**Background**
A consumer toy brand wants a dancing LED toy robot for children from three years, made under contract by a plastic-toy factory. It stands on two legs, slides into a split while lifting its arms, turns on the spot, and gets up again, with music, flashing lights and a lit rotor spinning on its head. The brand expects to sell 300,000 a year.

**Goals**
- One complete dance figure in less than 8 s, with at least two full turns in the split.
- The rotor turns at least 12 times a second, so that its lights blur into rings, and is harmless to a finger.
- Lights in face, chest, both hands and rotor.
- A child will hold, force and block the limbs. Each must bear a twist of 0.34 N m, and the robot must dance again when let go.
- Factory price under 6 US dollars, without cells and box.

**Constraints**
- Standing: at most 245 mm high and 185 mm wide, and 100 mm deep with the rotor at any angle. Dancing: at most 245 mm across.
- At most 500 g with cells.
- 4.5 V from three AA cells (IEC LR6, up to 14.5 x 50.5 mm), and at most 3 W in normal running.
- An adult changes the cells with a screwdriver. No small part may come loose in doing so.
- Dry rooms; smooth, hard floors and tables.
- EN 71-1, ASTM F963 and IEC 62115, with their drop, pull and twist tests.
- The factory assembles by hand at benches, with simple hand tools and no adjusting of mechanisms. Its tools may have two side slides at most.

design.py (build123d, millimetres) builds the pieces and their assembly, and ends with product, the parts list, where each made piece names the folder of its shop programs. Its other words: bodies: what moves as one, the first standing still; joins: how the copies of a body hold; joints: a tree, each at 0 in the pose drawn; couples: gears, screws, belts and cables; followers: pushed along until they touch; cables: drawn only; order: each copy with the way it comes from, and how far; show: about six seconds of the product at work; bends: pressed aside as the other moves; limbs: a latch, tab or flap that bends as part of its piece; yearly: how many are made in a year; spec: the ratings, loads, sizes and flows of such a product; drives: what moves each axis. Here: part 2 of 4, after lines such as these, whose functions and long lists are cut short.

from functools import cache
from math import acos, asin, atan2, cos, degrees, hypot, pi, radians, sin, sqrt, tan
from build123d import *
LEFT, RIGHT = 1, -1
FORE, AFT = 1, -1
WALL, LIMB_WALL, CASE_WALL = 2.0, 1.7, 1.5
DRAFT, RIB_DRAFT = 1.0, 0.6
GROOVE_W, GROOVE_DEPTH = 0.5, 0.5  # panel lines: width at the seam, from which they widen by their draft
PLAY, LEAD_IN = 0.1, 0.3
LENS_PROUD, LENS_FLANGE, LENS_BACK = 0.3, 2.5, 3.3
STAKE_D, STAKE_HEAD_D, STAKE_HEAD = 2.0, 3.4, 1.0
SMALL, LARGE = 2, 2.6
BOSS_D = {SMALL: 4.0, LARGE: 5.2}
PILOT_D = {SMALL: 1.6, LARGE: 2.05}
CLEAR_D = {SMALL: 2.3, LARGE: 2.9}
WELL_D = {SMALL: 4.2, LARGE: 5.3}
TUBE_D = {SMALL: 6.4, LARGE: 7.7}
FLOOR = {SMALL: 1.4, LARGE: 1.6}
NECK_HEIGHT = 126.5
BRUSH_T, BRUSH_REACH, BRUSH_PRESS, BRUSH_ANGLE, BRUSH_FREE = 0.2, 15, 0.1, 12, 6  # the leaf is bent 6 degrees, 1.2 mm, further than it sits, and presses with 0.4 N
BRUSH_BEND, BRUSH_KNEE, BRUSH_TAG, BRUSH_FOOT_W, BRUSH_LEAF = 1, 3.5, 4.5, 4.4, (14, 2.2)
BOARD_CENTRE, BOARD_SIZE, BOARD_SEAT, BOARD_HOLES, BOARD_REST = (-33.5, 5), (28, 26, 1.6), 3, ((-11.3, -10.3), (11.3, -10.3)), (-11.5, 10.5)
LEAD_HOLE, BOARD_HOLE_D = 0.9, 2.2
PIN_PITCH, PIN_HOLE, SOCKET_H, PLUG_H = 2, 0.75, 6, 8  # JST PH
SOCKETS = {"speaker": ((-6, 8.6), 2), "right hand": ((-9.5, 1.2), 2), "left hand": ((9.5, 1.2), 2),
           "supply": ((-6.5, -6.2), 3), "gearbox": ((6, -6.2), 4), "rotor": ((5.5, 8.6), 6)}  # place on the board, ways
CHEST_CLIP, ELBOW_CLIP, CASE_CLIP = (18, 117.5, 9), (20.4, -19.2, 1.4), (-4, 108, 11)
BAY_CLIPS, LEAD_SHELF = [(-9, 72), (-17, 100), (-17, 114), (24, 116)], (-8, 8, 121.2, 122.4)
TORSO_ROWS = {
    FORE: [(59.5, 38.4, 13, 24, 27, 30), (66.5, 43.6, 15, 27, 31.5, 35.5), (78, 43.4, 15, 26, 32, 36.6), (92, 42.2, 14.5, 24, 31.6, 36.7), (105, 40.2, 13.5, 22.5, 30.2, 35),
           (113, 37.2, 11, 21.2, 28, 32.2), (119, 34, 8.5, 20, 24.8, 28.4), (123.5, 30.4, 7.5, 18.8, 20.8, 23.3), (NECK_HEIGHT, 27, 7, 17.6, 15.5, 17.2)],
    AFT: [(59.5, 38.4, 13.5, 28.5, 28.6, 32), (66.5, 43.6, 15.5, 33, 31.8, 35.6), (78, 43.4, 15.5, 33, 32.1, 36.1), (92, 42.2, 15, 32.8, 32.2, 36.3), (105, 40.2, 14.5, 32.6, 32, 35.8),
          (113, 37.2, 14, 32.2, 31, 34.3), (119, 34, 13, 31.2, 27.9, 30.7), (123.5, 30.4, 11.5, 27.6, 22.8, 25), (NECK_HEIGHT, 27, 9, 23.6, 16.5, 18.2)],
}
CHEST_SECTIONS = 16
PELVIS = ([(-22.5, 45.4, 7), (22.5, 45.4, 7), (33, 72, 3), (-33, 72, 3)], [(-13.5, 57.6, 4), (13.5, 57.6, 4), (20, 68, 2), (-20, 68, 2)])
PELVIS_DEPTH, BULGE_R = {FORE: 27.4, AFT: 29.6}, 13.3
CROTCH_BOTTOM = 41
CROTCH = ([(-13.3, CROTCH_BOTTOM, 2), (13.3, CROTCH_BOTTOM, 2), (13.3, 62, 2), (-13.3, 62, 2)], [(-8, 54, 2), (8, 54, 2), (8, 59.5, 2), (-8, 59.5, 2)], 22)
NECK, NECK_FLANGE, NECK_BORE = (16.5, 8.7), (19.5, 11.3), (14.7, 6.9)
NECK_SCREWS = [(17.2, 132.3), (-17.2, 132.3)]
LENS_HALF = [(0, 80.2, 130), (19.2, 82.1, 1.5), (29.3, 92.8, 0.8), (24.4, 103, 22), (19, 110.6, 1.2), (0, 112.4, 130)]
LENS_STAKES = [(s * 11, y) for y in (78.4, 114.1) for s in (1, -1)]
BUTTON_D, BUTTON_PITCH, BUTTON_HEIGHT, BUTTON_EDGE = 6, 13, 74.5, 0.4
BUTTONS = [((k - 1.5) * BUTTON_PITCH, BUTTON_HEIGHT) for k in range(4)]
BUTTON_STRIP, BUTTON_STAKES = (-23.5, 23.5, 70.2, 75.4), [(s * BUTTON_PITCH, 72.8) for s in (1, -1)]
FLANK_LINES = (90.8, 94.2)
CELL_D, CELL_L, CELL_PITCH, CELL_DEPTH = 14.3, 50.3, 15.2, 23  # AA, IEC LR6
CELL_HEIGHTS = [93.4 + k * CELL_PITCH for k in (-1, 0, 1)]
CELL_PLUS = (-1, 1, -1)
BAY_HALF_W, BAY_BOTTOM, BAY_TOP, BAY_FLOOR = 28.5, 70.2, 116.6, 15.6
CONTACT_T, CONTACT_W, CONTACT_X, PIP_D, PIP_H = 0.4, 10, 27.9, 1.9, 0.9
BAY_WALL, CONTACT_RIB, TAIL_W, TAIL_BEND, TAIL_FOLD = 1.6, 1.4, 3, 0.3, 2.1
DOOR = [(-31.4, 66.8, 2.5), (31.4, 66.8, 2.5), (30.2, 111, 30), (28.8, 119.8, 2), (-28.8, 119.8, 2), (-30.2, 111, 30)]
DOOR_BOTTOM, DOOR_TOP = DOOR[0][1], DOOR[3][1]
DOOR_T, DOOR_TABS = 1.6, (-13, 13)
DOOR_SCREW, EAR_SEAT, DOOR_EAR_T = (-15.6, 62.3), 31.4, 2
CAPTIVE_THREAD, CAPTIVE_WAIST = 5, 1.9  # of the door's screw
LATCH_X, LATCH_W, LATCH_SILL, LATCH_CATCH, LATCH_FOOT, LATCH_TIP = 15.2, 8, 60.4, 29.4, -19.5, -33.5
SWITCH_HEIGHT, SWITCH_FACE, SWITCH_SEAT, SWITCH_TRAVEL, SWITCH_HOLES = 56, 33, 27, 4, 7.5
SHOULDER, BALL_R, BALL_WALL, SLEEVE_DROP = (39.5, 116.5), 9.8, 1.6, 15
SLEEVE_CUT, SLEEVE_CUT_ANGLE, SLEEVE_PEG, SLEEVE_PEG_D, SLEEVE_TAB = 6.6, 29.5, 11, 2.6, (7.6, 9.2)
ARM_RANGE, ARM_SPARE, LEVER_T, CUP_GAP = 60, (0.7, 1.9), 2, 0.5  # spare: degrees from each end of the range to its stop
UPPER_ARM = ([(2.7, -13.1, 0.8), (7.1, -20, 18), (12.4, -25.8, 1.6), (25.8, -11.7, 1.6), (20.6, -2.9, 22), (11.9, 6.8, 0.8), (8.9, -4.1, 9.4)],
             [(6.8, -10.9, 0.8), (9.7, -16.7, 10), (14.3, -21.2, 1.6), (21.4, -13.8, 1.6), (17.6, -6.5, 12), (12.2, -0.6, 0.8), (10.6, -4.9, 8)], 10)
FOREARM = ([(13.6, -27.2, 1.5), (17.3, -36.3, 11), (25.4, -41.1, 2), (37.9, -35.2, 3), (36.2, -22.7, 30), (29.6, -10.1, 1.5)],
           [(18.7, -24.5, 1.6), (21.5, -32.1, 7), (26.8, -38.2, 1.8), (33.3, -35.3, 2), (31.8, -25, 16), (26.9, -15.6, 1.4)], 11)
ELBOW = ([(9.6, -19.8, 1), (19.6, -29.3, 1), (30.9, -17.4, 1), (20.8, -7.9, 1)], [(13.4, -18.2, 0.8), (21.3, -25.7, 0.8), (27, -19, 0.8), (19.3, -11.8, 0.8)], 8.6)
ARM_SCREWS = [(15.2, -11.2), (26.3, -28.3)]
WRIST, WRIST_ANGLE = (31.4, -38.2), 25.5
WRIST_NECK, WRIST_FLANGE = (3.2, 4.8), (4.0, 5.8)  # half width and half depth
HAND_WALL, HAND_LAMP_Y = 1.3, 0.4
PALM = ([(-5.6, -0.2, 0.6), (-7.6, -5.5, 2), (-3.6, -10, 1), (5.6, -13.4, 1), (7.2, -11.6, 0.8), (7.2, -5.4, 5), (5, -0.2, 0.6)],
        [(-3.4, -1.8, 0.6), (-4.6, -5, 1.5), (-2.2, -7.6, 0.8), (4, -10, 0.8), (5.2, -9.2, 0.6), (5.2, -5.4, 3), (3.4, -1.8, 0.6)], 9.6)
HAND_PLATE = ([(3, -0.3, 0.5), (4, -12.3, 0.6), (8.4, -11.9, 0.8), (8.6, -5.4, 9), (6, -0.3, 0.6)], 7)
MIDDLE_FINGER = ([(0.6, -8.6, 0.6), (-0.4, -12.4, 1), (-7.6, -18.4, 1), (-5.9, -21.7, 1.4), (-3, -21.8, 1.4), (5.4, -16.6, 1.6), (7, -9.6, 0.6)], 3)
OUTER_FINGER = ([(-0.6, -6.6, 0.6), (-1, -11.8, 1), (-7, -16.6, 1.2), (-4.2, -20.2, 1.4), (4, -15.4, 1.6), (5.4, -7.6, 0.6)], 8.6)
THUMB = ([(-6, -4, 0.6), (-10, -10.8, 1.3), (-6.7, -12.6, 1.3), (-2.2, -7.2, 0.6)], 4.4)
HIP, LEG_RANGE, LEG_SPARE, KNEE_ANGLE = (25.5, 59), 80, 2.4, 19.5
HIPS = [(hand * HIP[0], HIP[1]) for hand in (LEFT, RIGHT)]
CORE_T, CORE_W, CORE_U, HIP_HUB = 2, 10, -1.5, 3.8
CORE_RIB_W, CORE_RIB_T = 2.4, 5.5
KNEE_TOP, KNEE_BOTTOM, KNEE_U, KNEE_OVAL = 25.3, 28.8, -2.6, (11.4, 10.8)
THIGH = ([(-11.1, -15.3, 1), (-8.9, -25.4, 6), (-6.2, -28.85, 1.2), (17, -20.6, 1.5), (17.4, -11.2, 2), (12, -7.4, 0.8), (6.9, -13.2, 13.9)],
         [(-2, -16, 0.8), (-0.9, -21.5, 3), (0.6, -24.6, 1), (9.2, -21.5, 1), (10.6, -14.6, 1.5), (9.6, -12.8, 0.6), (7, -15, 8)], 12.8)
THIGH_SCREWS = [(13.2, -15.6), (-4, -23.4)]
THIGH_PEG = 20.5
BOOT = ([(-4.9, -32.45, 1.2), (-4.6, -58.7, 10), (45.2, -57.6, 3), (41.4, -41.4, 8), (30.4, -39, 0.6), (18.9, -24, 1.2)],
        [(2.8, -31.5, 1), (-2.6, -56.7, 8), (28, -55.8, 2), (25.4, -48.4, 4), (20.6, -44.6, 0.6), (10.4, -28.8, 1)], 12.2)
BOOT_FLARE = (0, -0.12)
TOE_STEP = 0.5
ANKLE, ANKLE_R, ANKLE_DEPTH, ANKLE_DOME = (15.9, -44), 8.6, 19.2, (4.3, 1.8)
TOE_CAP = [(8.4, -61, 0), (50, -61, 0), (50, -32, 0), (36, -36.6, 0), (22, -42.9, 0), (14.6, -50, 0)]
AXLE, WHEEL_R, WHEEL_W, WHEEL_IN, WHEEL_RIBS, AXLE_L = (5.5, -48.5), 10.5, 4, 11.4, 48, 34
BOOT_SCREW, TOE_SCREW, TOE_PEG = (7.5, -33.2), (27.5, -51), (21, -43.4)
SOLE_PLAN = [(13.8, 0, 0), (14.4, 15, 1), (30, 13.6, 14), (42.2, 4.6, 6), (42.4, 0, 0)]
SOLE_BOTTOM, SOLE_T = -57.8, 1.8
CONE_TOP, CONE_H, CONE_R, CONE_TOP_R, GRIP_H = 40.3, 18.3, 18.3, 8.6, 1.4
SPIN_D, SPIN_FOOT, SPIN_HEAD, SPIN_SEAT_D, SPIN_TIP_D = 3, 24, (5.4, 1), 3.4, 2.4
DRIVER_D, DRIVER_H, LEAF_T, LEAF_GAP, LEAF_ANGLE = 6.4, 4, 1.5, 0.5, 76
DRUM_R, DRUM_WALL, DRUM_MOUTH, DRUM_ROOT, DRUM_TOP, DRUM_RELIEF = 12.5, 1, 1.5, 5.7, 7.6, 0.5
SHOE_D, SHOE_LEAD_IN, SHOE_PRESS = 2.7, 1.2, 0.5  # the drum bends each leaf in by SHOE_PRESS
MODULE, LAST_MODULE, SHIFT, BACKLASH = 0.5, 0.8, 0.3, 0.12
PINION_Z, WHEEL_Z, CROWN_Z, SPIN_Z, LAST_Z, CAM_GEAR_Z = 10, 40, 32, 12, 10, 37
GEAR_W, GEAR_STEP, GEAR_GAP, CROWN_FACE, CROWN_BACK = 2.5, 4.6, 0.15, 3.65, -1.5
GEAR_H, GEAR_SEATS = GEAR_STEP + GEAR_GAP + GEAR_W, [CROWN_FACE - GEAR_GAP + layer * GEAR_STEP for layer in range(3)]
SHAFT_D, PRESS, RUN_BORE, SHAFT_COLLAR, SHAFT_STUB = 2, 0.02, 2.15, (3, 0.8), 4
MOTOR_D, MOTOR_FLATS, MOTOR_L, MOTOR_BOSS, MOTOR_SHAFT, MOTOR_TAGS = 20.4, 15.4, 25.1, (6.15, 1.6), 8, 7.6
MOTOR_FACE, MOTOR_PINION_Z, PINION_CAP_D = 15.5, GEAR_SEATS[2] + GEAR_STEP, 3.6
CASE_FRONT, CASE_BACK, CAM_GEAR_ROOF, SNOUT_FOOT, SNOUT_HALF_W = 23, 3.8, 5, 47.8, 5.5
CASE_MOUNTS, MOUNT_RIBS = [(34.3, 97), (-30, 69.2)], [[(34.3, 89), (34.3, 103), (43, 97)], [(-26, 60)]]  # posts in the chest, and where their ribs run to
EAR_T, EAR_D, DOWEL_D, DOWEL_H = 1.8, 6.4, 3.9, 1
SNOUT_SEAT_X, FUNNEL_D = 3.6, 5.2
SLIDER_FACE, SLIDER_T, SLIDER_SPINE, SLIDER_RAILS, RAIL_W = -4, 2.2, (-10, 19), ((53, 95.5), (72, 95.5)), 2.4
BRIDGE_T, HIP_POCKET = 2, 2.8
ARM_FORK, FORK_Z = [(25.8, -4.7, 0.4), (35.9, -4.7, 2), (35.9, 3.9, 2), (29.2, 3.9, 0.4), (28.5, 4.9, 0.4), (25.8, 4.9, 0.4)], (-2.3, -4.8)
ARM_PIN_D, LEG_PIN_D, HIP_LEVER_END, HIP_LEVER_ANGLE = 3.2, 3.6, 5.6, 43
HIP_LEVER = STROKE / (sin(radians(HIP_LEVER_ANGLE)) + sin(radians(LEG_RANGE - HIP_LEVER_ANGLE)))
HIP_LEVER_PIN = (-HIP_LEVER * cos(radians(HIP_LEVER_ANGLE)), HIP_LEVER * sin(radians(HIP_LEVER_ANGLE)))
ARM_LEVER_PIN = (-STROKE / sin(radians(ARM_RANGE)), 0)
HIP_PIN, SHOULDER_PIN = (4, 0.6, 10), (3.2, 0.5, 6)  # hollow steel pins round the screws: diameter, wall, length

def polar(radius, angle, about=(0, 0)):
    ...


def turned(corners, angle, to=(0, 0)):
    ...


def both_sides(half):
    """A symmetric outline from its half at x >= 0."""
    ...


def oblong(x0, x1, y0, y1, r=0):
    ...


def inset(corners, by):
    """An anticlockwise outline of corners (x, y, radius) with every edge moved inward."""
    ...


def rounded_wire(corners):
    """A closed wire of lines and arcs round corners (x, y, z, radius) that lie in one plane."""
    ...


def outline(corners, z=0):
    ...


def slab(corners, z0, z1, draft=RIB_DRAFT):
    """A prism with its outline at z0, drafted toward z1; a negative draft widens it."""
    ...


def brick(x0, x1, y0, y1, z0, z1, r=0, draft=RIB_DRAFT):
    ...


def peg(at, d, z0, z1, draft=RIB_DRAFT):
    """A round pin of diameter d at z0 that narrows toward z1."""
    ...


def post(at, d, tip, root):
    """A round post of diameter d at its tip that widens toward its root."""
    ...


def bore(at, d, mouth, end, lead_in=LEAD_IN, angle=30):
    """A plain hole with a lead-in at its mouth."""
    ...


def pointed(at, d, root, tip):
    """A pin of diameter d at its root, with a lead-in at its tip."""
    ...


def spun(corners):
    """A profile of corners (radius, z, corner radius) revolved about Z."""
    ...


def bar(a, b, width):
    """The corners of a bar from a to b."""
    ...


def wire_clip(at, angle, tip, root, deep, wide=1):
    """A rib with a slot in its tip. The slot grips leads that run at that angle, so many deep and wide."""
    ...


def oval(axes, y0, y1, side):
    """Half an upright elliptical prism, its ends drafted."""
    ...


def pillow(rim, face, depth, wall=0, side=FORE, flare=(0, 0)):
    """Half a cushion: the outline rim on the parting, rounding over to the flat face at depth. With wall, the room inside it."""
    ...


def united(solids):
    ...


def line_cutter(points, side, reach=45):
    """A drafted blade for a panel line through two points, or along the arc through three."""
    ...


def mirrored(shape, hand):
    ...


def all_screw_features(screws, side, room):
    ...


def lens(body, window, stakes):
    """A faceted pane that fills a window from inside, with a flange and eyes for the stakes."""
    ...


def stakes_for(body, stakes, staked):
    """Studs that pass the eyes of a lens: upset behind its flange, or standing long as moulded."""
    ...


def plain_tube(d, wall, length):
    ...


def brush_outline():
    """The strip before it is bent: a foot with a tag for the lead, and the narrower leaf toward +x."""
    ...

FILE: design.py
def make_brush():
    """Its foot lies on z = 0, and its leaf is bent toward -z."""
    tip, knee = polar(BRUSH_LEAF[0] + 1, -BRUSH_ANGLE, (BRUSH_KNEE, 0)), BRUSH_KNEE + BRUSH_T * tan(radians(BRUSH_ANGLE / 2))
    with BuildPart() as part:
        with BuildSketch(Plane.XZ):
            add(outline([(-BRUSH_TAG, 0, 0), (BRUSH_KNEE, 0, BRUSH_BEND), (*tip, 0), (*polar(BRUSH_T, 90 - BRUSH_ANGLE, tip), 0), (knee, BRUSH_T, BRUSH_BEND + BRUSH_T), (-BRUSH_TAG, BRUSH_T, 0)]))
        extrude(amount=BRUSH_FOOT_W, both=True)
        reach = BRUSH_KNEE + BRUSH_LEAF[0] * cos(radians(BRUSH_ANGLE))
        add(slab([(min(x, reach), y, r) for x, y, r in brush_outline()], 1, -5, 0), mode=Mode.INTERSECT)
        Cylinder(CLEAR_D[SMALL] / 2, 2, mode=Mode.SUBTRACT)
    return part.part


def pin_at(socket, number):
    """A pin's hole on the main board, from the board's centre."""
    (x, y), ways = SOCKETS[socket]
    return x + (number - (ways + 1) / 2) * PIN_PITCH, y


def make_main_board():
    with BuildPart() as part:
        with BuildSketch():
            RectangleRounded(*BOARD_SIZE[:2], 1)
            with Locations(*BOARD_HOLES):
                Circle(BOARD_HOLE_D / 2, mode=Mode.SUBTRACT)
            with Locations([pin_at(socket, k + 1) for socket, (_, ways) in SOCKETS.items() for k in range(ways)]):
                Circle(PIN_HOLE / 2, mode=Mode.SUBTRACT)
        extrude(amount=BOARD_SIZE[2])
    return part.part


# ---------------------------------------------------------------- torso

LENS = both_sides(LENS_HALF)
HIP_SEAT = -HIP_PIN[2] / 2 - FLOOR[LARGE]


def eased(rows, count):
    """Rows at even steps on curves that pass through the given ones without overshoot."""
    steps = [hypot(b[0] - a[0], max(abs(v - u) for u, v in zip(a[1:], b[1:]))) for a, b in zip(rows, rows[1:])]
    rates = [[(v - u) / step for u, v in zip(a, b)] for a, b, step in zip(rows, rows[1:], steps)]
    slopes = [rates[0], *([2 * p * q / (p + q) if p * q > 0 else 0 for p, q in zip(a, b)] for a, b in zip(rates, rates[1:])), rates[-1]]
    even = []
    for i in range(count):
        run, k = i * sum(steps) / (count - 1), 0
        while k < len(steps) - 1 and run > steps[k]:
            run, k = run - steps[k], k + 1
        t, step = run / steps[k], steps[k]
        even.append([(1 - t) ** 2 * ((1 + 2 * t) * a + t * step * p) + t * t * ((3 - 2 * t) * b + (t - 1) * step * q) for a, b, p, q in zip(rows[k], rows[k + 1], slopes[k], slopes[k + 1])])
    return even


@cache
def chest(depth, side):
    """Half the chest, that far under its skin: a chamfered skirt and the flowing part above the belt."""
    rows, lean, sections = [TORSO_ROWS[side][0], *eased(TORSO_ROWS[side][1:], CHEST_SECTIONS)], tan(radians(DRAFT)), []
    for k, (y, *sizes) in enumerate(rows):
        below, above = rows[k - 1 if k > 1 else k], rows[min(k + 1, len(rows) - 1)]
        way = 1 - 2 * k / (len(rows) - 1)
        lift = depth * (way if k != 1 else 0.4)
        slopes = [(b - a) / (above[0] - below[0]) for a, b in zip(below[1:], above[1:])]
        w, flank, x, z, centre = (size - share * depth * hypot(1, slope) + slope * lift for size, slope, share in zip(sizes, slopes, (1, 0.3, 0.45 if side == FORE else 0.85, 1, 1)))
        corners = both_sides([(w, 0, 0), (w - 0.08 * flank, flank, 6 - depth / 2), (x, z, (9.5 - 3 * way if side == FORE else 3.6) - depth / 2), (0, centre, 0.75 * x * x / (centre - z))])
        sections.append(rounded_wire([(x, y + lift + way * lean * z, side * z, r) for x, z, r in corners]))
    return Solid.make_loft(sections[:2], ruled=True) + Solid.make_loft(sections[1:])


def half_ball(radius, side, sleeve=0):
    """Half a ball on the parting, running on as a sleeve toward -x."""
    far = [Edge.make_line((0, radius), (-sleeve, radius)), Edge.make_line((-sleeve, radius), (-sleeve, 0))] if sleeve else []
    profile = Wire([Edge.make_circle(radius, start_angle=0, end_angle=90 if sleeve else 180), *far, Edge.make_line((-sleeve or -radius, 0), (radius, 0))])
    return Solid.revolve(Face(profile), 180, Axis((0, 0, 0), (side, 0, 0)))


@cache
def pelvis(depth, side):
    return pillow(*PELVIS, PELVIS_DEPTH[side], depth, side)


@cache
def torso_body(depth, side):
    bulges = [Pos(s * HIP[0], HIP[1]) * half_ball(BULGE_R - depth, side) for s in (1, -1)]
    blocks = []
    if side == AFT:
        blocks = [slab(inset(oblong(-12.6, 12.6, 49.6, 68.5, 2.5), depth), -14, depth - SWITCH_FACE, 3),
                  slab(inset(oblong(-22.4, 22.4, 56.6, 68, 2.5), depth), -16, depth - EAR_SEAT, 3)]
    return chest(depth, side).fuse(pelvis(depth, side), pillow(*CROTCH, depth, side), *bulges, *blocks)


def front_chest(depth):
    return chest(depth, FORE)


def torso_notches(side):
    """Openings on the seam: shoulder sleeves, leg slots, room for the raised thighs, the spin shaft and the neck's bore."""
    sleeve = Pos(*SHOULDER) * Rot(0, 0, SLEEVE_DROP) * half_ball(BALL_R + PLAY, side, 13)
    closed = turned([(CORE_U - CORE_W / 2, -v, 0) for v in (0, 17)], KNEE_ANGLE - LEG_SPARE)  # this edge stops a leg that is forced shut
    slot = slab([(-3, 2, 0), *closed, (20, -17, 0), (20, 9, 0)], 0, side * (CORE_RIB_T + 0.25))
    thigh = pillow([(12, -3, 1), (24, -3, 1), (24, 18, 1), (9, 18, 3)], [(13.5, -1.5, 0.8), (23, -1.5, 0.8), (23, 11.5, 0.8), (11.5, 11.5, 1.5)], THIGH[2] + 0.7, 0, side)
    thigh -= post((0, 0), 2 * BULGE_R + 0.2, 0, side * 20)
    shaft = oval((SPIN_D / 2 + 0.21, SPIN_D / 2 + 0.2), CROTCH_BOTTOM - 1, CROTCH_BOTTOM + 4, side)
    return [mirrored(tool, hand) for hand in (LEFT, RIGHT) for tool in (sleeve, Pos(*HIP) * slot, Pos(*HIP) * thigh)] + [shaft, oval(NECK_BORE, NECK_HEIGHT - 6, NECK_HEIGHT + 10, side)]


def neck(side):
    flange = NECK_HEIGHT + WALL + 0.1
    lugs = [brick(x - 2.4, x + 2.4, flange + 1, y + 2.6, 0, 6 if side == FORE else -FLOOR[SMALL], 0.8) for x, y in NECK_SCREWS]
    return [oval(NECK, NECK_HEIGHT - 1.5, flange + 1, side), oval(NECK_FLANGE, flange, flange + 1.8, side), *lugs]


def sleeve_peg(hand):
    x, y = polar(-SLEEVE_PEG, SLEEVE_DROP, SHOULDER)
    return hand * x, y


def torso_posts(side):
    """Hip bosses, and the posts that carry the shoulders, each ribbed to the flank"""
    posts = []
    for hand in (LEFT, RIGHT):
        posts += [post((hand * HIP[0], HIP[1]), TUBE_D[LARGE] - (side == FORE), side * (HIP_HUB + 0.2), side * 40),
                  post(sleeve_peg(hand), 4, side * SLEEVE_TAB[1], side * (30 if side == FORE else BAY_FLOOR - 0.5)),
                  slab(bar(sleeve_peg(hand), polar(12 * hand, 0, sleeve_peg(hand)), 1.4), side * (BALL_R + 0.4), side * 36, -RIB_DRAFT),
                  peg(sleeve_peg(hand), SLEEVE_PEG_D, side * (SLEEVE_TAB[1] + 0.1), side * SLEEVE_TAB[0])]
    return posts


def gearbox_seats():
    """Two ribbed posts with spigots for the gearbox's ears, and two ribs under its snout, which take the weight that the legs lift."""
    seats = [brick(s * SNOUT_SEAT_X - 0.7, s * SNOUT_SEAT_X + 0.7, CROTCH_BOTTOM, SNOUT_FOOT - 0.05, 0, 24, 0, -RIB_DRAFT) for s in (1, -1)]
    for at, ends in zip(CASE_MOUNTS, MOUNT_RIBS):
        seats += [post(at, EAR_D - 1.2, EAR_T, 40), *[slab(bar(at, end, 1.3), HIP_HUB + 0.6, 40, -RIB_DRAFT) for end in ends]]
    return seats


def leg_stops():
    """Ribs that the hips' levers meet when the legs are forced past the split."""
    x, y = polar(HIP_LEVER, 180 - HIP_LEVER_ANGLE + LEG_RANGE + LEG_SPARE, HIP)
    return [brick(hand * x - 1, hand * x + 1, CROTCH_BOTTOM, y - HIP_LEVER_END / 2, 0, 24, 0, -RIB_DRAFT) for hand in (LEFT, RIGHT)]


def torso_front_lines():
    flanks = [[(s * 27, y), (s * 44, y)] for s in (1, -1) for y in FLANK_LINES]
    collar = [[(-17.3, 122.6), (17.3, 122.6)], *[[(s * 17, 122.4), (s * 17, 124.6)] for s in (1, -1)]]
    smile = line_cutter([(-17.5, 57.4), (0, 53), (17.5, 57.4)], FORE)
    return [united([line_cutter(line, FORE) for line in flanks + collar]) - chest(GROOVE_DEPTH, FORE), smile - pelvis(GROOVE_DEPTH, FORE)]


def make_torso_front(staked=True):
    with BuildPart() as part:
        add(torso_body(0, FORE))
        add(torso_front_lines(), mode=Mode.SUBTRACT)
        add(torso_body(WALL, FORE), mode=Mode.SUBTRACT)
        add(neck(FORE))
        add([*torso_notches(FORE), slab(LENS, 0, 45), *[peg(at, BUTTON_D + PLAY, 20, 45, 0) for at in BUTTONS]], mode=Mode.SUBTRACT)
        clips = [wire_clip((hand * CHEST_CLIP[0], CHEST_CLIP[1]), 0, CHEST_CLIP[2], 36, 2) for hand in (LEFT, RIGHT)]
        add([boss & torso_body(WALL / 2, FORE) for boss in torso_posts(FORE) + gearbox_seats() + leg_stops() + clips])
        add([pointed(at, DOWEL_D, EAR_T, EAR_T - DOWEL_H) for at in CASE_MOUNTS])
        add([bore(at, HIP_PIN[0] + 0.05, HIP_HUB + 0.2, HIP_PIN[2] / 2) for at in HIPS], mode=Mode.SUBTRACT)
        add([peg(at, PILOT_D[LARGE], HIP_PIN[2] / 2, 18) for at in HIPS], mode=Mode.SUBTRACT)
        add([peg(at, PILOT_D[SMALL], EAR_T - DOWEL_H, 14) for at in CASE_MOUNTS] + [peg(at, PILOT_D[SMALL], 0, 5.2) for at in NECK_SCREWS], mode=Mode.SUBTRACT)
        add(stakes_for(front_chest, LENS_STAKES + BUTTON_STAKES, staked))
    return part.part


def bay_frame(depth=0):
    """The box round the cells, spreading toward the door to carry its ledge."""
    floor = inset(oblong(-BAY_HALF_W, BAY_HALF_W, BAY_BOTTOM, BAY_TOP, 0.6), depth - 1.7)
    return slab(floor, BAY_WALL - depth - BAY_FLOOR, -40, -7)


def latch_window():
    return brick(LATCH_X - LATCH_W / 2 - 0.4, LATCH_X + LATCH_W / 2 + 0.4, LATCH_SILL, DOOR_BOTTOM + 0.7, LATCH_FOOT + 1, -40, 0, -RIB_DRAFT)


def door_tab_slots():
    """Gaps in the bay's top wall for the door's tongues."""
    return [brick(x - 3.6, x + 3.6, BAY_TOP - 1, DOOR_TOP + 4, -13, -34) for x in DOOR_TABS]


def contact_places():
    """Side and height of the two end contacts, then of the two links."""
    links = [(plus, y - CELL_PITCH / 2) for plus, y in zip(CELL_PLUS[1:], CELL_HEIGHTS[1:])]
    return [(CELL_PLUS[0], CELL_HEIGHTS[0]), (-CELL_PLUS[2], CELL_HEIGHTS[2]), *links]


def bay_ribs():
    """Low walls that cradle the cells, and posts that keep each contact in its slot."""
    between = [(a + b) / 2 for a, b in zip(CELL_HEIGHTS, CELL_HEIGHTS[1:])]
    end, outer = CONTACT_X - CONTACT_RIB + 0.5, (between[0] - CELL_PITCH, between[1] + CELL_PITCH)
    walls = [(-end, end, y) for y in between] + [(s * 18, s * end, y) for s in (1, -1) for y in outer]
    ribs = [brick(x0, x1, y - 0.8, y + 0.8, 0.5 - BAY_FLOOR, -BAY_FLOOR - 4.5) for x0, x1, y in walls]
    for s in (1, -1):
        spans = [(BAY_BOTTOM - 1, CELL_HEIGHTS[0] - 3.9), *[(y - 3.7, y + 3.7) for y in between], (CELL_HEIGHTS[2] + 3.9, BAY_TOP + 1)]
        ribs += [brick(s * (CONTACT_X - CONTACT_RIB), s * CONTACT_X, y0, y1, 0.5 - BAY_FLOOR, -CELL_DEPTH - 1.5) for y0, y1 in spans]
    return ribs


def make_torso_rear():
    switch_holes = [(s * SWITCH_HOLES, SWITCH_HEIGHT) for s in (1, -1)]
    middle, recess = torso_body(WALL / 2, AFT), slab(DOOR, -14, -45, -RIB_DRAFT)
    with BuildPart() as part:
        add(torso_body(0, AFT))
        add(torso_body(WALL, AFT), mode=Mode.SUBTRACT)
        add(neck(AFT))
        add(torso_notches(AFT), mode=Mode.SUBTRACT)
        bosses = [post(DOOR_SCREW, BOSS_D[LARGE] + 0.4, 2 * CAPTIVE_THREAD + 2 - EAR_SEAT, -40), brick(*LEAD_SHELF, -5.5, -30, 0, -RIB_DRAFT),
                  *[wire_clip(at, 90, BAY_WALL + 2 - BAY_FLOOR, 0.5 - BAY_FLOOR, 1) for at in BAY_CLIPS],
                  *[brick(x - 2 * s, x + 4 * s, y - 2, y + 2, -SWITCH_SEAT, -40, 0.5, -RIB_DRAFT) for s, (x, y) in zip((1, -1), switch_holes)]]
        ledge = brick(-40, 40, DOOR_BOTTOM - 1.7, DOOR_TOP + 3, -22.5, -45, 0, -RIB_DRAFT) - chest(LENS_BACK, AFT)
        add([feature & middle for feature in [(bay_frame() + ledge).cut(*door_tab_slots()), *bosses, *torso_posts(AFT)]])
        add(recess - chest(DOOR_T + PLAY, AFT), mode=Mode.SUBTRACT)
        add(brick(-BAY_HALF_W, BAY_HALF_W, BAY_BOTTOM, BAY_TOP, -BAY_FLOOR, -45, 1, -RIB_DRAFT), mode=Mode.SUBTRACT)
        add(bay_ribs())
        ear = brick(DOOR_SCREW[0] - 4.7, DOOR_SCREW[0] + 4.7, DOOR_SCREW[1] - 4, DOOR_BOTTOM + 1, -EAR_SEAT - 0.02, -45, 1, 0)
        knob = brick(-SWITCH_TRAVEL / 2 - 2.5, SWITCH_TRAVEL / 2 + 2.5, SWITCH_HEIGHT - 2.4, SWITCH_HEIGHT + 2.4, -SWITCH_SEAT, -40, 0, 0)
        tails = [brick(s * CONTACT_X, s * BAY_HALF_W, y - TAIL_W / 2 - PLAY, y + TAIL_W / 2 + PLAY, -12, -BAY_FLOOR, 0, 0) for s, y in contact_places()]
        add([ear, knob, latch_window(), *tails, *[slot & recess for slot in door_tab_slots()]], mode=Mode.SUBTRACT)
        # The door's screw backs out into a counterbore
        add([bore(DOOR_SCREW, CLEAR_D[LARGE], -EAR_SEAT - 0.1, CAPTIVE_THREAD - EAR_SEAT), peg(DOOR_SCREW, PILOT_D[LARGE], CAPTIVE_THREAD - EAR_SEAT, 2 * CAPTIVE_THREAD + 0.8 - EAR_SEAT)], mode=Mode.SUBTRACT)
        add([peg(at, PILOT_D[SMALL], -SWITCH_SEAT, 1 - SWITCH_FACE) for at in switch_holes], mode=Mode.SUBTRACT)
        add([tool for at in HIPS for tool in (bore(at, HIP_PIN[0] + 0.05, -HIP_HUB - 0.2, -HIP_PIN[2] / 2), peg(at, CLEAR_D[LARGE], 0, -8, 0), post(at, WELL_D[LARGE], HIP_SEAT, -45))], mode=Mode.SUBTRACT)
        add([peg(at, CLEAR_D[SMALL], 0, -3, 0) for at in NECK_SCREWS], mode=Mode.SUBTRACT)
    return part.part


def make_chest_lens():
    return lens(front_chest, LENS, LENS_STAKES)


def make_button_strip():
    """Four dummy buttons that stand in the belly's holes, on one strip behind the wall."""
    with BuildPart() as part:
        add([peg(at, BUTTON_D, 20, 45, 0) & front_chest(-0.2) for at in BUTTONS])
        fillet([edge for edge in part.edges() if edge.bounding_box().min.Z > 25], BUTTON_EDGE)
        add(brick(*BUTTON_STRIP, 20, 45, 1.5, 0) & front_chest(WALL + PLAY))
        add(front_chest(LENS_BACK), mode=Mode.SUBTRACT)
        add([peg(at, BUTTON_D - 2.6, 20, 45, 0) & front_chest(1.2) for at in BUTTONS], mode=Mode.SUBTRACT)
        add([peg(at, STAKE_D + 0.2, 20, 45, 0) for at in BUTTON_STAKES], mode=Mode.SUBTRACT)
    return part.part


def latch_profile():
    """The door's U-shaped spring latch as corners (height, z, radius), with its barb behind the sill."""
    top, low, t, foot, tip = DOOR_BOTTOM + 0.6, LATCH_SILL + 0.2, 1.2, LATCH_FOOT, LATCH_TIP
    return [(top, tip, 0), (top - 0.6, foot, 2.2), (low + 1, foot, 2.2), (low + 0.1, 4 - LATCH_CATCH, 0), (low - 0.8, 0.6 - LATCH_CATCH, 0), (low - 0.8, 0.1 - LATCH_CATCH, 0), (low, 0.1 - LATCH_CATCH, 0),
            (low + 0.2, tip, 0.4), (low + t + 0.1, tip, 0.4), (low + t + 0.25, 4 - LATCH_CATCH, 0), (low + t + 0.85, foot - t, 1), (top - t - 0.55, foot - t, 1), (top - t - 0.1, tip, 0)]

def across_latch(corners):
    """A profile of corners (height, z, radius) over the latch's width, its sides drafted toward the foot."""
    prism = Solid.extrude(Plane.YZ.offset(LATCH_X - LATCH_W) * outline(corners), (2 * LATCH_W, 0, 0))
    return prism & brick(LATCH_X - LATCH_W / 2, LATCH_X + LATCH_W / 2, LATCH_SILL - 5, BAY_BOTTOM, LATCH_TIP - 1.5, LATCH_FOOT + 1)


def tab_sides(x):
    return brick(x - 3, x + 3, DOOR_TOP - 2.2, DOOR_TOP + 2, -34, -21.4)


def make_door():
    upper = [[(-24.5, 120.2), (-20.4, 102.7)], [(24.5, 120.2), (20.4, 102.7)], [(-20.6, 103), (20.6, 103)]]
    lower = [[(-22.6, 66.4), (-17.2, 82.3)], [(22.6, 66.4), (17.2, 82.3)], [(-17.4, 82), (17.4, 82)]]
    with BuildPart() as part:
        add((slab(DOOR, -14, -45) & chest(0, AFT)) - chest(DOOR_T, AFT))
        add(united([line_cutter(line, AFT) for line in upper + lower]) - chest(GROOVE_DEPTH, AFT), mode=Mode.SUBTRACT)
        add(brick(DOOR_SCREW[0] - 4.4, DOOR_SCREW[0] + 4.4, DOOR_SCREW[1] - 3.7, DOOR_BOTTOM + 0.6, -EAR_SEAT - 0.02, -EAR_SEAT - DOOR_EAR_T, 1, 0))
        add(peg(DOOR_SCREW, PILOT_D[LARGE], -25, -40, 0), mode=Mode.SUBTRACT)  # the screw cuts its way through once, and then hangs here by its waist
        add(across_latch(latch_profile()))
        # Ribs that keep the cells down
        add([brick(x - 0.5, x + 0.5, CELL_HEIGHTS[0] - 3, CELL_HEIGHTS[2] + 3, -CELL_DEPTH - CELL_D / 2 - 0.3, -40, 0, -RIB_DRAFT) & chest(DOOR_T / 2, AFT) for x in DOOR_TABS])
        for x in DOOR_TABS:  # tongues under the rim
            root = tab_sides(x) & slab(DOOR, -14, -45) & chest(DOOR_T / 2, AFT)
            add((root + (tab_sides(x) & chest(WALL + PLAY, AFT))) - chest(LENS_BACK + 0.2, AFT))
    return part.part


def contact_outline(span, tail):
    """A contact in its plane, with a straight tail of that length: x up the bay, y toward the door from the cell's axis."""
    low, high, half, w = BAY_FLOOR - CELL_DEPTH, 3.8, span / 2 + CONTACT_W / 2, TAIL_W / 2
    return [(-half, low, 1), (-w, low, 0), (-w, low - tail, 0), (w, low - tail, 0), (w, low, 0), (half, low, 1), (half, high, 2), (-half, high, 2)]


TAIL_BLANK = BAY_WALL + 0.05 + TAIL_FOLD - 2 * TAIL_BEND + pi / 2 * (TAIL_BEND + CONTACT_T / 2)


def contact(span, folded):
    """A plate with a pip embossed on each cell's axis, for its plus pole or inside its spring. Its tail is folded over behind the bay's floor."""
    behind = BAY_FLOOR - CELL_DEPTH - BAY_WALL - 0.05
    with BuildPart() as part:
        extrude(outline(contact_outline(span, 1 if folded else TAIL_BLANK)), CONTACT_T, dir=(0, 0, 1))
        for z, mode in ((CONTACT_T, Mode.ADD), (0, Mode.SUBTRACT)):
            add([peg((x, 0), PIP_D + 2 * PIP_H, z, z + PIP_H, 45) for x in {span / 2, -span / 2}], mode=mode)
        if folded:
            with BuildSketch(Plane.YZ):
                add(outline([(behind + 1, 0, 0), (behind + 1, CONTACT_T, 0), (behind - CONTACT_T, CONTACT_T, TAIL_BEND + CONTACT_T),
                             (behind - CONTACT_T, -TAIL_FOLD, 0), (behind, -TAIL_FOLD, 0), (behind, 0, TAIL_BEND)]))
            extrude(amount=TAIL_W / 2, both=True)
    return part.part


def make_link_contact(folded=True):
    return contact(CELL_PITCH, folded)


def make_end_contact(folded=True):
    return contact(0, folded)


CELL_SPRING = dict(wire=0.5, outer=4.8, active_coils=4, free_length=8.2, fitted_length=2 * CONTACT_X - PIP_H - CELL_L)


def make_cell_spring():
    return plain_tube(CELL_SPRING["outer"], CELL_SPRING["wire"], CELL_SPRING["fitted_length"])


def make_cone():
    """Open below, and free on the spin shaft; z from its lower rim."""
    hole, boss, foot = SPIN_D / 2 + 0.1, DRIVER_D / 2, SPIN_FOOT - CONE_TOP + CONE_H
    # The drum that the driver's shoes press on has a lead-in, and is relieved behind to keep the wall even
    slope = tan(radians(DRAFT))
    root = DRUM_R + DRUM_WALL + (DRUM_ROOT - DRUM_MOUTH) * slope
    drum = [(root + DRUM_RELIEF, DRUM_ROOT), (root, DRUM_ROOT), (DRUM_R + DRUM_WALL, DRUM_MOUTH), (DRUM_R + LEAD_IN, DRUM_MOUTH), (DRUM_R, foot), (DRUM_R - (DRUM_TOP - foot) * slope, DRUM_TOP)]
    with BuildPart() as part:
        add(spun([(hole, CONE_H), (CONE_TOP_R, CONE_H, 2), (CONE_R - 1, 2.8, 0.5), (CONE_R - 0.1, 2.4, 0.5), (CONE_R, 0), (CONE_R - 1.4, 0), (CONE_R - 1.45, 1.5), (CONE_R - 2.4, 1.5),
                  *drum, (CONE_TOP_R - 1.2, CONE_H - 1.8, 1), (boss + 0.15, CONE_H - 1.8), (boss, foot + DRIVER_H + 0.2), (hole, foot + DRIVER_H + 0.2)]))
    return part.part


def make_cone_driver():
    """Pressed onto the spin shaft's head. Four bowed leaves on two spokes press their shoes into the cone's drum, without grease.
    They slip with an even torque, which brings the robot up to speed on its cone and spares the gears when the cone is held."""
    outer, reach, crest = DRUM_R - LEAF_GAP, DRUM_R + SHOE_PRESS, DRIVER_H - SHOE_LEAD_IN
    inner, lean = outer - LEAF_T, DRIVER_H * tan(radians(DRAFT))
    with BuildPart() as part:
        with BuildSketch(Plane.XZ.rotated((0, 0, -LEAF_ANGLE))):
            Polygon((inner, 0), (outer, 0), (outer - lean, DRIVER_H), (inner + lean, DRIVER_H), align=None)
        revolve(axis=Axis.Z, revolution_arc=2 * LEAF_ANGLE)
        add([peg(polar(reach - SHOE_D / 2, side * LEAF_ANGLE), SHOE_D, 0, DRIVER_H, DRAFT) for side in (1, -1)])
        add(brick(0, inner + LEAF_T / 2, -LEAF_T / 2, LEAF_T / 2, 0, DRIVER_H, 0, DRAFT))
        mirror(about=Plane.YZ)
        add(peg((0, 0), DRIVER_D, 0, DRIVER_H))
        # Lead-in of the shoes
        add(spun([(reach, crest), (reach + SHOE_LEAD_IN, DRIVER_H), (DRUM_R - LEAF_GAP / 2, DRIVER_H)]), mode=Mode.SUBTRACT)
        add(bore((0, 0), SPIN_SEAT_D - PRESS, 0, DRIVER_H), mode=Mode.SUBTRACT)
    return part.part


def make_grip_ring():
    """A rubber tread under the cone's rim, its tongue glued in the rebate."""
    with BuildPart() as part:
        add(spun([(CONE_R - 3.4, -GRIP_H), (CONE_R - 0.2, -GRIP_H, 0.5), (CONE_R - 0.2, 0), (CONE_R - 1.43, 0), (CONE_R - 1.48, 1.5), (CONE_R - 3.3, 1.5)]))
    return part.part


# ---------------------------------------------------------------- shoulders and arms

NECK_ANGLE = degrees(atan2(ARM_SCREWS[0][1], ARM_SCREWS[0][0]))
LEVER_NECK_W, LEVER_TAIL_W = 8, 4.8
SHOULDER_SEAT = -SHOULDER_PIN[2] / 2 - FLOOR[SMALL]
AT_WRIST = Pos(*WRIST) * Rot(0, 0, WRIST_ANGLE)


def shoulder_body(depth, side):
    keep = slab(turned(oblong(-SLEEVE_CUT, 20, -20, 20), SLEEVE_CUT_ANGLE), 0, side * 12, DRAFT)
    return Rot(0, 0, SLEEVE_DROP) * half_ball(BALL_R - depth, side, 13) & keep


def shoulder_slots(side):
    """The arm's neck swings in one, whose ends stop a forced arm, and where the front half leaves room for the lamp's leads; the other clears the lever's tail."""
    half = degrees(asin(LEVER_NECK_W / 2 / (BALL_R - BALL_WALL)))
    low, high = NECK_ANGLE - half - ARM_SPARE[0], NECK_ANGLE + ARM_RANGE + half + ARM_SPARE[1]
    corners = [(*polar(radius, angle), 0) for radius, angle in ((6, low), (14, low), (14, (low + high) / 2), (14, high), (6, high), (6, (low + high) / 2))]
    tail = bar(*(polar(-radius, ARM_RANGE + 3.5) for radius in (6, 14)), LEVER_TAIL_W)
    return [slab(corners, 0, LEVER_T + 1.5 if side == FORE else -LEVER_T - 0.3), slab(tail, 0, side * (LEVER_T + 0.3))]


def shoulder_tab():
    return turned(oblong(-SLEEVE_PEG - 3, -5, -2.7, 2.7, 2), SLEEVE_DROP)


@cache
def shoulder_half(side):
    with BuildPart() as part:
        add(shoulder_body(0, side))
        add(Rot(0, 0, SLEEVE_DROP) * half_ball(BALL_R - BALL_WALL, side, 14), mode=Mode.SUBTRACT)
        add(shoulder_slots(side), mode=Mode.SUBTRACT)
        # Tab for the torso's peg and boss for the pivot
        add(slab(shoulder_tab(), side * SLEEVE_TAB[0], side * SLEEVE_TAB[1], 0))
        add(post((0, 0), TUBE_D[SMALL] - (side == FORE), side * (LEVER_T + 0.2), side * 12) & shoulder_body(BALL_WALL / 2, side))
        add([peg(polar(-SLEEVE_PEG, SLEEVE_DROP), SLEEVE_PEG_D + 0.15, 0, side * 12, 0), peg((0, 0), SHOULDER_PIN[0] + 0.05, 0, side * SHOULDER_PIN[2] / 2, 0)], mode=Mode.SUBTRACT)
        if side == FORE:
            add(peg((0, 0), PILOT_D[SMALL], SHOULDER_PIN[2] / 2, BALL_R - 1.4), mode=Mode.SUBTRACT)
        else:
            add([peg((0, 0), CLEAR_D[SMALL], 0, -6, 0), post((0, 0), WELL_D[SMALL], SHOULDER_SEAT, -12)], mode=Mode.SUBTRACT)
    return part.part


def make_left_shoulder_front():
    return shoulder_half(FORE)


def make_left_shoulder_rear():
    return shoulder_half(AFT)


def make_right_shoulder_front():
    return mirrored(shoulder_half(FORE), RIGHT)


def make_right_shoulder_rear():
    return mirrored(shoulder_half(AFT), RIGHT)


def make_shoulder_pin():
    return plain_tube(*SHOULDER_PIN)


def make_left_arm_lever():
    with BuildPart() as part:
        with BuildSketch(Plane.XY.offset(-LEVER_T)):
            Circle(LEVER_NECK_W / 2)
            add([outline(bar((0, 0), ARM_SCREWS[0], LEVER_NECK_W)), outline(bar((0, 0), ARM_LEVER_PIN, LEVER_TAIL_W))])
            with Locations(ARM_SCREWS[0]):
                Circle(LEVER_NECK_W / 2)
                Circle(BOSS_D[SMALL] / 2 + PLAY, mode=Mode.SUBTRACT)
            with Locations(ARM_LEVER_PIN):
                Circle(LEVER_TAIL_W / 2)
            Circle(SHOULDER_PIN[0] / 2 + 0.1, mode=Mode.SUBTRACT)
        extrude(amount=2 * LEVER_T, taper=DRAFT)
        add(pointed(ARM_LEVER_PIN, ARM_PIN_D + 0.06, -LEVER_T, FORK_Z[1] - 0.6))
    return part.part


def make_right_arm_lever():
    return mirrored(make_left_arm_lever(), RIGHT)


@cache
def arm_body(depth, side):
    return united([pillow(*segment, depth, side) for segment in (UPPER_ARM, FOREARM, ELBOW)])


def arm_notches(side):
    """Openings on the seam for the shoulder's ball, the lever, its leads and the wrist."""
    lever = [slab(bar((0, 0), polar(13.6, NECK_ANGLE), LEVER_NECK_W + 2 * PLAY), 0, side * (LEVER_T + 0.05))]
    leads = [slab(bar((0, 0), polar(13.2, NECK_ANGLE), 4.4), 0, LEVER_T + 1.5)] if side == FORE else []
    wrist = [AT_WRIST * brick(-w - PLAY, w + PLAY, y0, y1, 0, side * (d + PLAY)) for (w, d), y0, y1 in ((WRIST_NECK, -2, 3), (WRIST_FLANGE, LIMB_WALL + 0.25, LIMB_WALL + 2))]
    return [half_ball(BALL_R + CUP_GAP, side), *lever, *leads, *wrist]


ARM_FIXINGS = [(ARM_SCREWS[0], SMALL, LEVER_T), (ARM_SCREWS[1], SMALL, 0)]


def half_shell(body, side, fixings, notches, wall=LIMB_WALL, skin=0):
    """Half a limb's shell with its bosses or wells, less the openings on its seam."""
    gains, losses = all_screw_features(fixings, side, body(skin + wall, side))
    clip = body(skin + wall / 2, side)
    with BuildPart() as part:
        add(body(skin, side))
        add(body(skin + wall, side), mode=Mode.SUBTRACT)
        add(notches, mode=Mode.SUBTRACT)
        add([boss & (clip + brick(-60, 60, -70, 20, 0, -5) if side == FORE else clip) for boss in gains])
        add(losses, mode=Mode.SUBTRACT)
    return part.part


@cache
def arm_half(side):
    with BuildPart() as part:
        add(half_shell(arm_body, side, ARM_FIXINGS, arm_notches(side)))
        for _, face, depth in (UPPER_ARM, FOREARM):
            add(slab(inset(face, 0.7), side * (depth - 0.45), side * (depth + 0.2), -35), mode=Mode.SUBTRACT)
        if side == FORE:
            add(wire_clip(ELBOW_CLIP[:2], NECK_ANGLE, ELBOW_CLIP[2], 12, 2) & arm_body(LIMB_WALL / 2, side))
    return part.part


def make_left_arm_front():
    return arm_half(FORE)


def make_left_arm_rear():
    return arm_half(AFT)


def make_right_arm_front():
    return mirrored(arm_half(FORE), RIGHT)


def make_right_arm_rear():
    return mirrored(arm_half(AFT), RIGHT)


def hand_room(side):
    """The hollow of palm and fingers, and the lamp's cradle in the wrist."""
    fingers = slab(inset(OUTER_FINGER[0], HAND_WALL), 0, side * (OUTER_FINGER[1] - HAND_WALL - 0.3), 2)
    cradle = [oval((1.55, 1.56), -3, HAND_LAMP_Y - 1, side), oval((1.95, 1.96), HAND_LAMP_Y - 1.05, HAND_LAMP_Y + 0.05, side), brick(-1.7, 1.7, HAND_LAMP_Y, 5, 0, side * 0.8)]
    return [pillow(*PALM, HAND_WALL, side), fingers, *cradle]


def hand_half(side):
    """Both hands are one pair of halves, turned over for the right."""
    with BuildPart() as part:
        add(pillow(*PALM, 0, side))
        for corners, depth in (HAND_PLATE, MIDDLE_FINGER, OUTER_FINGER, THUMB):
            add(pillow(corners, inset(corners, 0.7), depth, 0, side))
        add([brick(-w, w, y0, y1, 0, side * d) for (w, d), y0, y1 in ((WRIST_NECK, -1.2, 3), (WRIST_FLANGE, LIMB_WALL + 0.35, LIMB_WALL + 1.75))])
        add(hand_room(side), mode=Mode.SUBTRACT)
    return part.part


def make_hand_shell():
    return hand_half(FORE)


def make_hand_cover():
    return hand_half(AFT)


# ---------------------------------------------------------------- legs


def on_leg(u, v):
    """A point u across the leg and v down it from the hip."""
    return turned([(u, -v)], KNEE_ANGLE)[0]


def core_ribs(side, grow=0):
    """A rib along each edge of the leg's web: the inner one ends in the knee band, the outer one in the boot"""
    edge = (CORE_W - CORE_RIB_W) / 2
    runs = [(CORE_U - edge, 0, KNEE_BOTTOM - 1), (CORE_U + edge, HIP_HUB + 0.5, KNEE_BOTTOM + 8)]
    return [slab(bar(on_leg(u, v0), on_leg(u, v1), CORE_RIB_W + 2 * grow), 0, side * (CORE_RIB_T + grow), DRAFT) for u, v0, v1 in runs]


def make_hip_pin():
    return plain_tube(*HIP_PIN)


@cache
def make_left_leg_core():
    """A ribbed web from the hip to the foot, with the hip's lever and the black knee band."""
    bars = [bar(on_leg(CORE_U, 0), on_leg(CORE_U, KNEE_BOTTOM + 8), CORE_W), bar((0, 0), HIP_LEVER_PIN, 5.5), bar(BOOT_SCREW, TOE_PEG, 6.4)]
    with BuildPart() as part:
        for side in (FORE, AFT):
            add([*[slab(corners, 0, side * CORE_T, DRAFT) for corners in bars], *core_ribs(side)])
            add([peg(at, d, 0, side * CORE_T, DRAFT) for at, d in (((0, 0), 11.6), (HIP_LEVER_PIN, HIP_LEVER_END), (BOOT_SCREW, 7.2), (TOE_PEG, 7))])
            add(peg((0, 0), HIP_PIN[0] + 3.4, 0, side * HIP_HUB))
            add(Rot(0, 0, KNEE_ANGLE) * Pos(KNEE_U, 0) * oval(KNEE_OVAL, -KNEE_BOTTOM, -KNEE_TOP, side))
        add([peg(HIP_LEVER_PIN, HIP_LEVER_END - 0.4, -CORE_T, SLIDER_FACE + 0.3), pointed(HIP_LEVER_PIN, LEG_PIN_D + 0.04, SLIDER_FACE + 0.3, SLIDER_FACE - HIP_POCKET + 0.3)])
        holes = [((0, 0), HIP_PIN[0] + 0.2), (BOOT_SCREW, BOSS_D[SMALL] + 2 * PLAY), (TOE_PEG, 2.5), (on_leg(CORE_U, THIGH_PEG), 2.5)]
        add([post(at, d, 0, side * 5) for at, d in holes for side in (FORE, AFT)], mode=Mode.SUBTRACT)
    return part.part


def make_right_leg_core():
    return mirrored(make_left_leg_core(), RIGHT)


@cache
def thigh_body(depth, side):
    return pillow(*THIGH, depth, side)


def core_notch(side, v0, v1):
    return slab(bar(on_leg(CORE_U, v0), on_leg(CORE_U, v1), CORE_W + 2 * PLAY), 0, side * (CORE_T + 0.05))


def web_post(at, side, clip):
    """A post that bears on the leg core, with a peg into it."""
    return [post(at, 4, side * CORE_T, side * 25) & clip, peg(at, 2.4, side * (CORE_T + 0.1), side * 0.2)]


def thigh_notches(side):
    return [core_notch(side, 10, KNEE_BOTTOM), *core_ribs(side, PLAY)]


THIGH_FIXINGS = [(at, SMALL, 0) for at in THIGH_SCREWS]


@cache
def thigh_half(side):
    with BuildPart() as part:
        add(half_shell(thigh_body, side, THIGH_FIXINGS, thigh_notches(side)))
        add(web_post(on_leg(CORE_U, THIGH_PEG), side, thigh_body(LIMB_WALL / 2, side)))
    return part.part


def make_left_thigh_front():
    return thigh_half(FORE)


def make_left_thigh_rear():
    return thigh_half(AFT)


def make_right_thigh_front():
    return mirrored(thigh_half(FORE), RIGHT)


def make_right_thigh_rear():
    return mirrored(thigh_half(AFT), RIGHT)


@cache
def boot_body(depth, side):
    return pillow(*BOOT, depth, side, BOOT_FLARE)


def toe_field(side, grow):
    """The part of the foot that the toe cap and its ankle disc take up."""
    return slab(inset(TOE_CAP, -grow), -side * 3, side * 24) + peg(ANKLE, 2 * (ANKLE_R + grow + 0.25), -side * 3, side * 24)


def wheel_well(side):
    return peg(AXLE, 2 * WHEEL_R + 1.4, 0, side * (WHEEL_IN + WHEEL_W + 0.35))


def boot_notches(side):
    return [core_notch(side, KNEE_TOP, KNEE_BOTTOM + 3), core_ribs(side, PLAY)[1], toe_field(side, PLAY), wheel_well(side)]


BOOT_FIXINGS, TOE_FIXINGS = [(BOOT_SCREW, SMALL, CORE_T)], [(TOE_SCREW, SMALL, 1)]


@cache
def boot_half(side):
    hub = side * (WHEEL_IN + WHEEL_W + 0.2)
    with BuildPart() as part:
        add(half_shell(boot_body, side, BOOT_FIXINGS, boot_notches(side)))
        # Socket for the axle, and a rib from the screw's boss to the cuff
        rib = slab(bar(BOOT_SCREW, polar(5, 90 + KNEE_ANGLE, BOOT_SCREW), 4.6), side * (CORE_T + 0.1), side * 20, -RIB_DRAFT) - peg(BOOT_SCREW, 5.2, 0, side * 21, 0)
        add([feature & boot_body(LIMB_WALL / 2, side) for feature in (post(AXLE, 4.4, hub, side * 22), rib)])
        add(peg(AXLE, SHAFT_D + 0.05, hub, side * (AXLE_L / 2 + PLAY), 0), mode=Mode.SUBTRACT)
    return part.part


def make_left_boot_front():
    return boot_half(FORE)


def make_left_boot_rear():
    return boot_half(AFT)


def make_right_boot_front():
    return mirrored(boot_half(FORE), RIGHT)


def make_right_boot_rear():
    return mirrored(boot_half(AFT), RIGHT)


def sole_plate(side, grow, y0, y1):
    plan = [(x, -z, r) for x, z, r in SOLE_PLAN] + SOLE_PLAN[-2:0:-1]
    plate = Solid.extrude(outline(inset(plan, -grow)), (0, 0, -10)).rotate(Axis.X, 90).translate((0, y0 - 2, 0))
    return plate & brick(0, 60, y0, y1, 0, side * 20)


def toe_notches(side):
    return [wheel_well(side), sole_plate(side, PLAY, SOLE_BOTTOM - 2, SOLE_BOTTOM + SOLE_T + 1.4), brick(5, 16, SOLE_BOTTOM - 2, SOLE_BOTTOM + 4, 0, side * WHEEL_IN)]


@cache
def toe_half(side):
    dome_r = (ANKLE_DOME[0] ** 2 + ANKLE_DOME[1] ** 2) / (2 * ANKLE_DOME[1])
    with BuildPart() as part:
        add(half_shell(boot_body, side, TOE_FIXINGS, toe_notches(side), skin=TOE_STEP) & toe_field(side, 0))
        disc = spun([(0, 10), (ANKLE_R - 0.2, 10), (ANKLE_R - 0.4, ANKLE_DEPTH - 0.8, 0.9), (ANKLE_DOME[0], ANKLE_DEPTH - 0.6, 0.5),
                     (0.55 * ANKLE_DOME[0], ANKLE_DEPTH - 0.6 + ANKLE_DOME[1], dome_r / 2), (0, ANKLE_DEPTH - 0.6 + ANKLE_DOME[1])])
        add(Pos(*ANKLE) * Rot(0, 90 - 90 * side, 0) * disc - boot_body(TOE_STEP + LIMB_WALL / 2, side))
        add(peg(ANKLE, ANKLE_DOME[0] + 1.2, side * 14, side * (ANKLE_DEPTH - 1.4), 12), mode=Mode.SUBTRACT)
        add(web_post(TOE_PEG, side, boot_body(TOE_STEP + LIMB_WALL / 2, side)))
    return part.part


def make_left_toe_front():
    return toe_half(FORE)


def make_left_toe_rear():
    return toe_half(AFT)


def make_right_toe_front():
    return mirrored(toe_half(FORE), RIGHT)


def make_right_toe_rear():
    return mirrored(toe_half(AFT), RIGHT)


def sole_half(side):
    """Half the sole and of the round heel that keeps the wheels apart on their axle. Both soles are one pair of halves, turned over for the right."""
    heel, top = WHEEL_IN - 0.2, SOLE_BOTTOM + SOLE_T
    with BuildPart() as part:
        add([sole_plate(side, 0, SOLE_BOTTOM, top), brick(AXLE[0], SOLE_PLAN[0][0] + 2, SOLE_BOTTOM, top, 0, side * heel), peg(AXLE, 2 * WHEEL_R - 1.2, 0, side * (heel - 0.3))])
        add(post(AXLE, 2 * WHEEL_R - 4.8, side * 1.2, side * WHEEL_IN), mode=Mode.SUBTRACT)
        add(post(AXLE, 4.8, side * heel, 0))
        with BuildSketch():  # lug for the toe's screw
            add(outline(oblong(TOE_SCREW[0] - 3.8, TOE_SCREW[0] + 3.8, top - 0.5, TOE_SCREW[1] + 3.8, 0.4)))
            with Locations(TOE_SCREW):
                Circle(BOSS_D[SMALL] / 2 + PLAY, mode=Mode.SUBTRACT)
        extrude(amount=side)
        add(post(AXLE, RUN_BORE, 0, side * WHEEL_IN), mode=Mode.SUBTRACT)
    return part.part


def make_sole_shell():
    return sole_half(FORE)


def make_sole_cover():
    return sole_half(AFT)


def make_wheel():
    with BuildPart() as part:
        with BuildSketch():
            Circle(WHEEL_R)
            with PolarLocations(WHEEL_R + 0.15, WHEEL_RIBS):
                Rectangle(0.6, 0.6, rotation=45, mode=Mode.SUBTRACT)
            Circle(SHAFT_D / 2 + 0.1, mode=Mode.SUBTRACT)
        extrude(amount=WHEEL_W / 2, both=True)
        for side in (1, -1):  # cored on both faces
            add(spun([(2.7, side * 0.9), (WHEEL_R - 2.1, side * 0.9), (WHEEL_R - 2, side * WHEEL_W / 2), (2.6, side * WHEEL_W / 2)]), mode=Mode.SUBTRACT)
    return part.part


# ---------------------------------------------------------------- gearbox, cam and slider: none of it is seen from outside

PRESSURE = radians(20)


def involute(angle):
    return tan(angle) - angle


def tooth_half_angle(teeth, shift, radius, module=MODULE):
    base = module * teeth / 2 * cos(PRESSURE)
    at_pitch = (module * (pi / 2 + 2 * shift * tan(PRESSURE)) - BACKLASH / 2) / (module * teeth)
    return degrees(at_pitch + involute(PRESSURE) - involute(acos(min(base / radius, 1))))


def gear_outline(teeth, shift=0, z=0, module=MODULE):
    """Involute teeth of 20 degrees, the first on +x."""
    pitch = module * teeth / 2
    root, tip = pitch + module * (shift - 1.25), pitch + module * (shift + 1)
    start = max(root, pitch * cos(PRESSURE))
    flank = [(r, tooth_half_angle(teeth, shift, r, module)) for r in (start, (start + tip) / 2, tip)]
    edges = []
    for k in range(teeth):
        middle, step = 360 * k / teeth, 360 / teeth
        up, down = [polar(r, middle - a) for r, a in flank], [polar(r, middle + a) for r, a in flank[::-1]]
        gap = [down[-1], *([polar(root, middle + flank[0][1]), polar(root, middle + step - flank[0][1])] if start > root else []), polar(start, middle + step - flank[0][1])]
        edges += [Edge.make_three_point_arc(*up), Edge.make_line(up[-1], down[0]), Edge.make_three_point_arc(*down), *[Edge.make_line(a, b) for a, b in zip(gap, gap[1:])]]
    return Pos(0, 0, z) * Face(Wire(edges))


def meshing(known, teeth, phase, other, other_teeth):
    """How far the gear at other is turned when it meshes with the gear at known."""
    line = degrees(atan2(other[1] - known[1], other[0] - known[0]))
    return line + 180 + 180 / other_teeth + (line - phase) * teeth / other_teeth


def make_motor_pinion():
    """Pressed on until the shaft's end meets the floor of its cap."""
    floor = MOTOR_FACE + MOTOR_SHAFT - MOTOR_PINION_Z
    with BuildPart() as part:
        extrude(gear_outline(PINION_Z, SHIFT), GEAR_W + 1)
        add(pointed((0, 0), PINION_CAP_D, GEAR_W + 1, floor + 1))
        add(bore((0, 0), SHAFT_D - PRESS, 0, floor), mode=Mode.SUBTRACT)
    return part.part


def make_compound_gear():
    """A pinion behind a wheel, pressed against its shaft's collar from either side."""
    with BuildPart() as part:
        extrude(gear_outline(PINION_Z, SHIFT), GEAR_H - GEAR_W)
        extrude(gear_outline(WHEEL_Z, -SHIFT, GEAR_H - GEAR_W), GEAR_W)
        add(spun([(2.4, GEAR_H), (2.5, GEAR_H - 1.1), (8, GEAR_H - 1.1), (8.1, GEAR_H)]), mode=Mode.SUBTRACT)
        add([bore((0, 0), SHAFT_D - PRESS, mouth, GEAR_H / 2) for mouth in (0, GEAR_H)], mode=Mode.SUBTRACT)
    return part.part


def crown_tooth():
    """A face tooth on +x, flatter toward the rim, to roll on the spin pinion whose axis lies in z = 0."""
    sections = []
    for radius, tip in ((7.7, 2.65), (8.3, 2.55), (8.9, 2.75)):
        rolling = radius * SPIN_Z / CROWN_Z
        slope = tan(acos(MODULE * SPIN_Z / 2 * cos(PRESSURE) / rolling))
        half = rolling * (pi / SPIN_Z - radians(tooth_half_angle(SPIN_Z, 0, rolling))) - BACKLASH
        foot, top = min(half + (CROWN_FACE - rolling) * slope, 0.68), half + (tip - rolling) * slope
        sections.append(rounded_wire([(radius, -foot, CROWN_FACE, 0), (radius, -top, tip, 0), (radius, top, tip, 0), (radius, foot, CROWN_FACE, 0)]))
    return Solid.make_loft(sections, ruled=True)


def make_crown_gear():
    """The last wheel: its face teeth turn the spin shaft, its pinion the cam gear."""
    top = GEAR_SEATS[1] - SHAFT_COLLAR[1] - GEAR_GAP
    with BuildPart() as part:
        extrude(gear_outline(WHEEL_Z, -SHIFT, CROWN_FACE), GEAR_W)
        extrude(gear_outline(LAST_Z, SHIFT, CROWN_BACK, LAST_MODULE), CROWN_FACE - CROWN_BACK)
        add([crown_tooth().rotate(Axis.Z, 360 * k / CROWN_Z) for k in range(CROWN_Z)])
        add(peg((0, 0), 4.4, CROWN_FACE + GEAR_W, top))
        add(bore((0, 0), RUN_BORE, top, CROWN_BACK), mode=Mode.SUBTRACT)
    return part.part
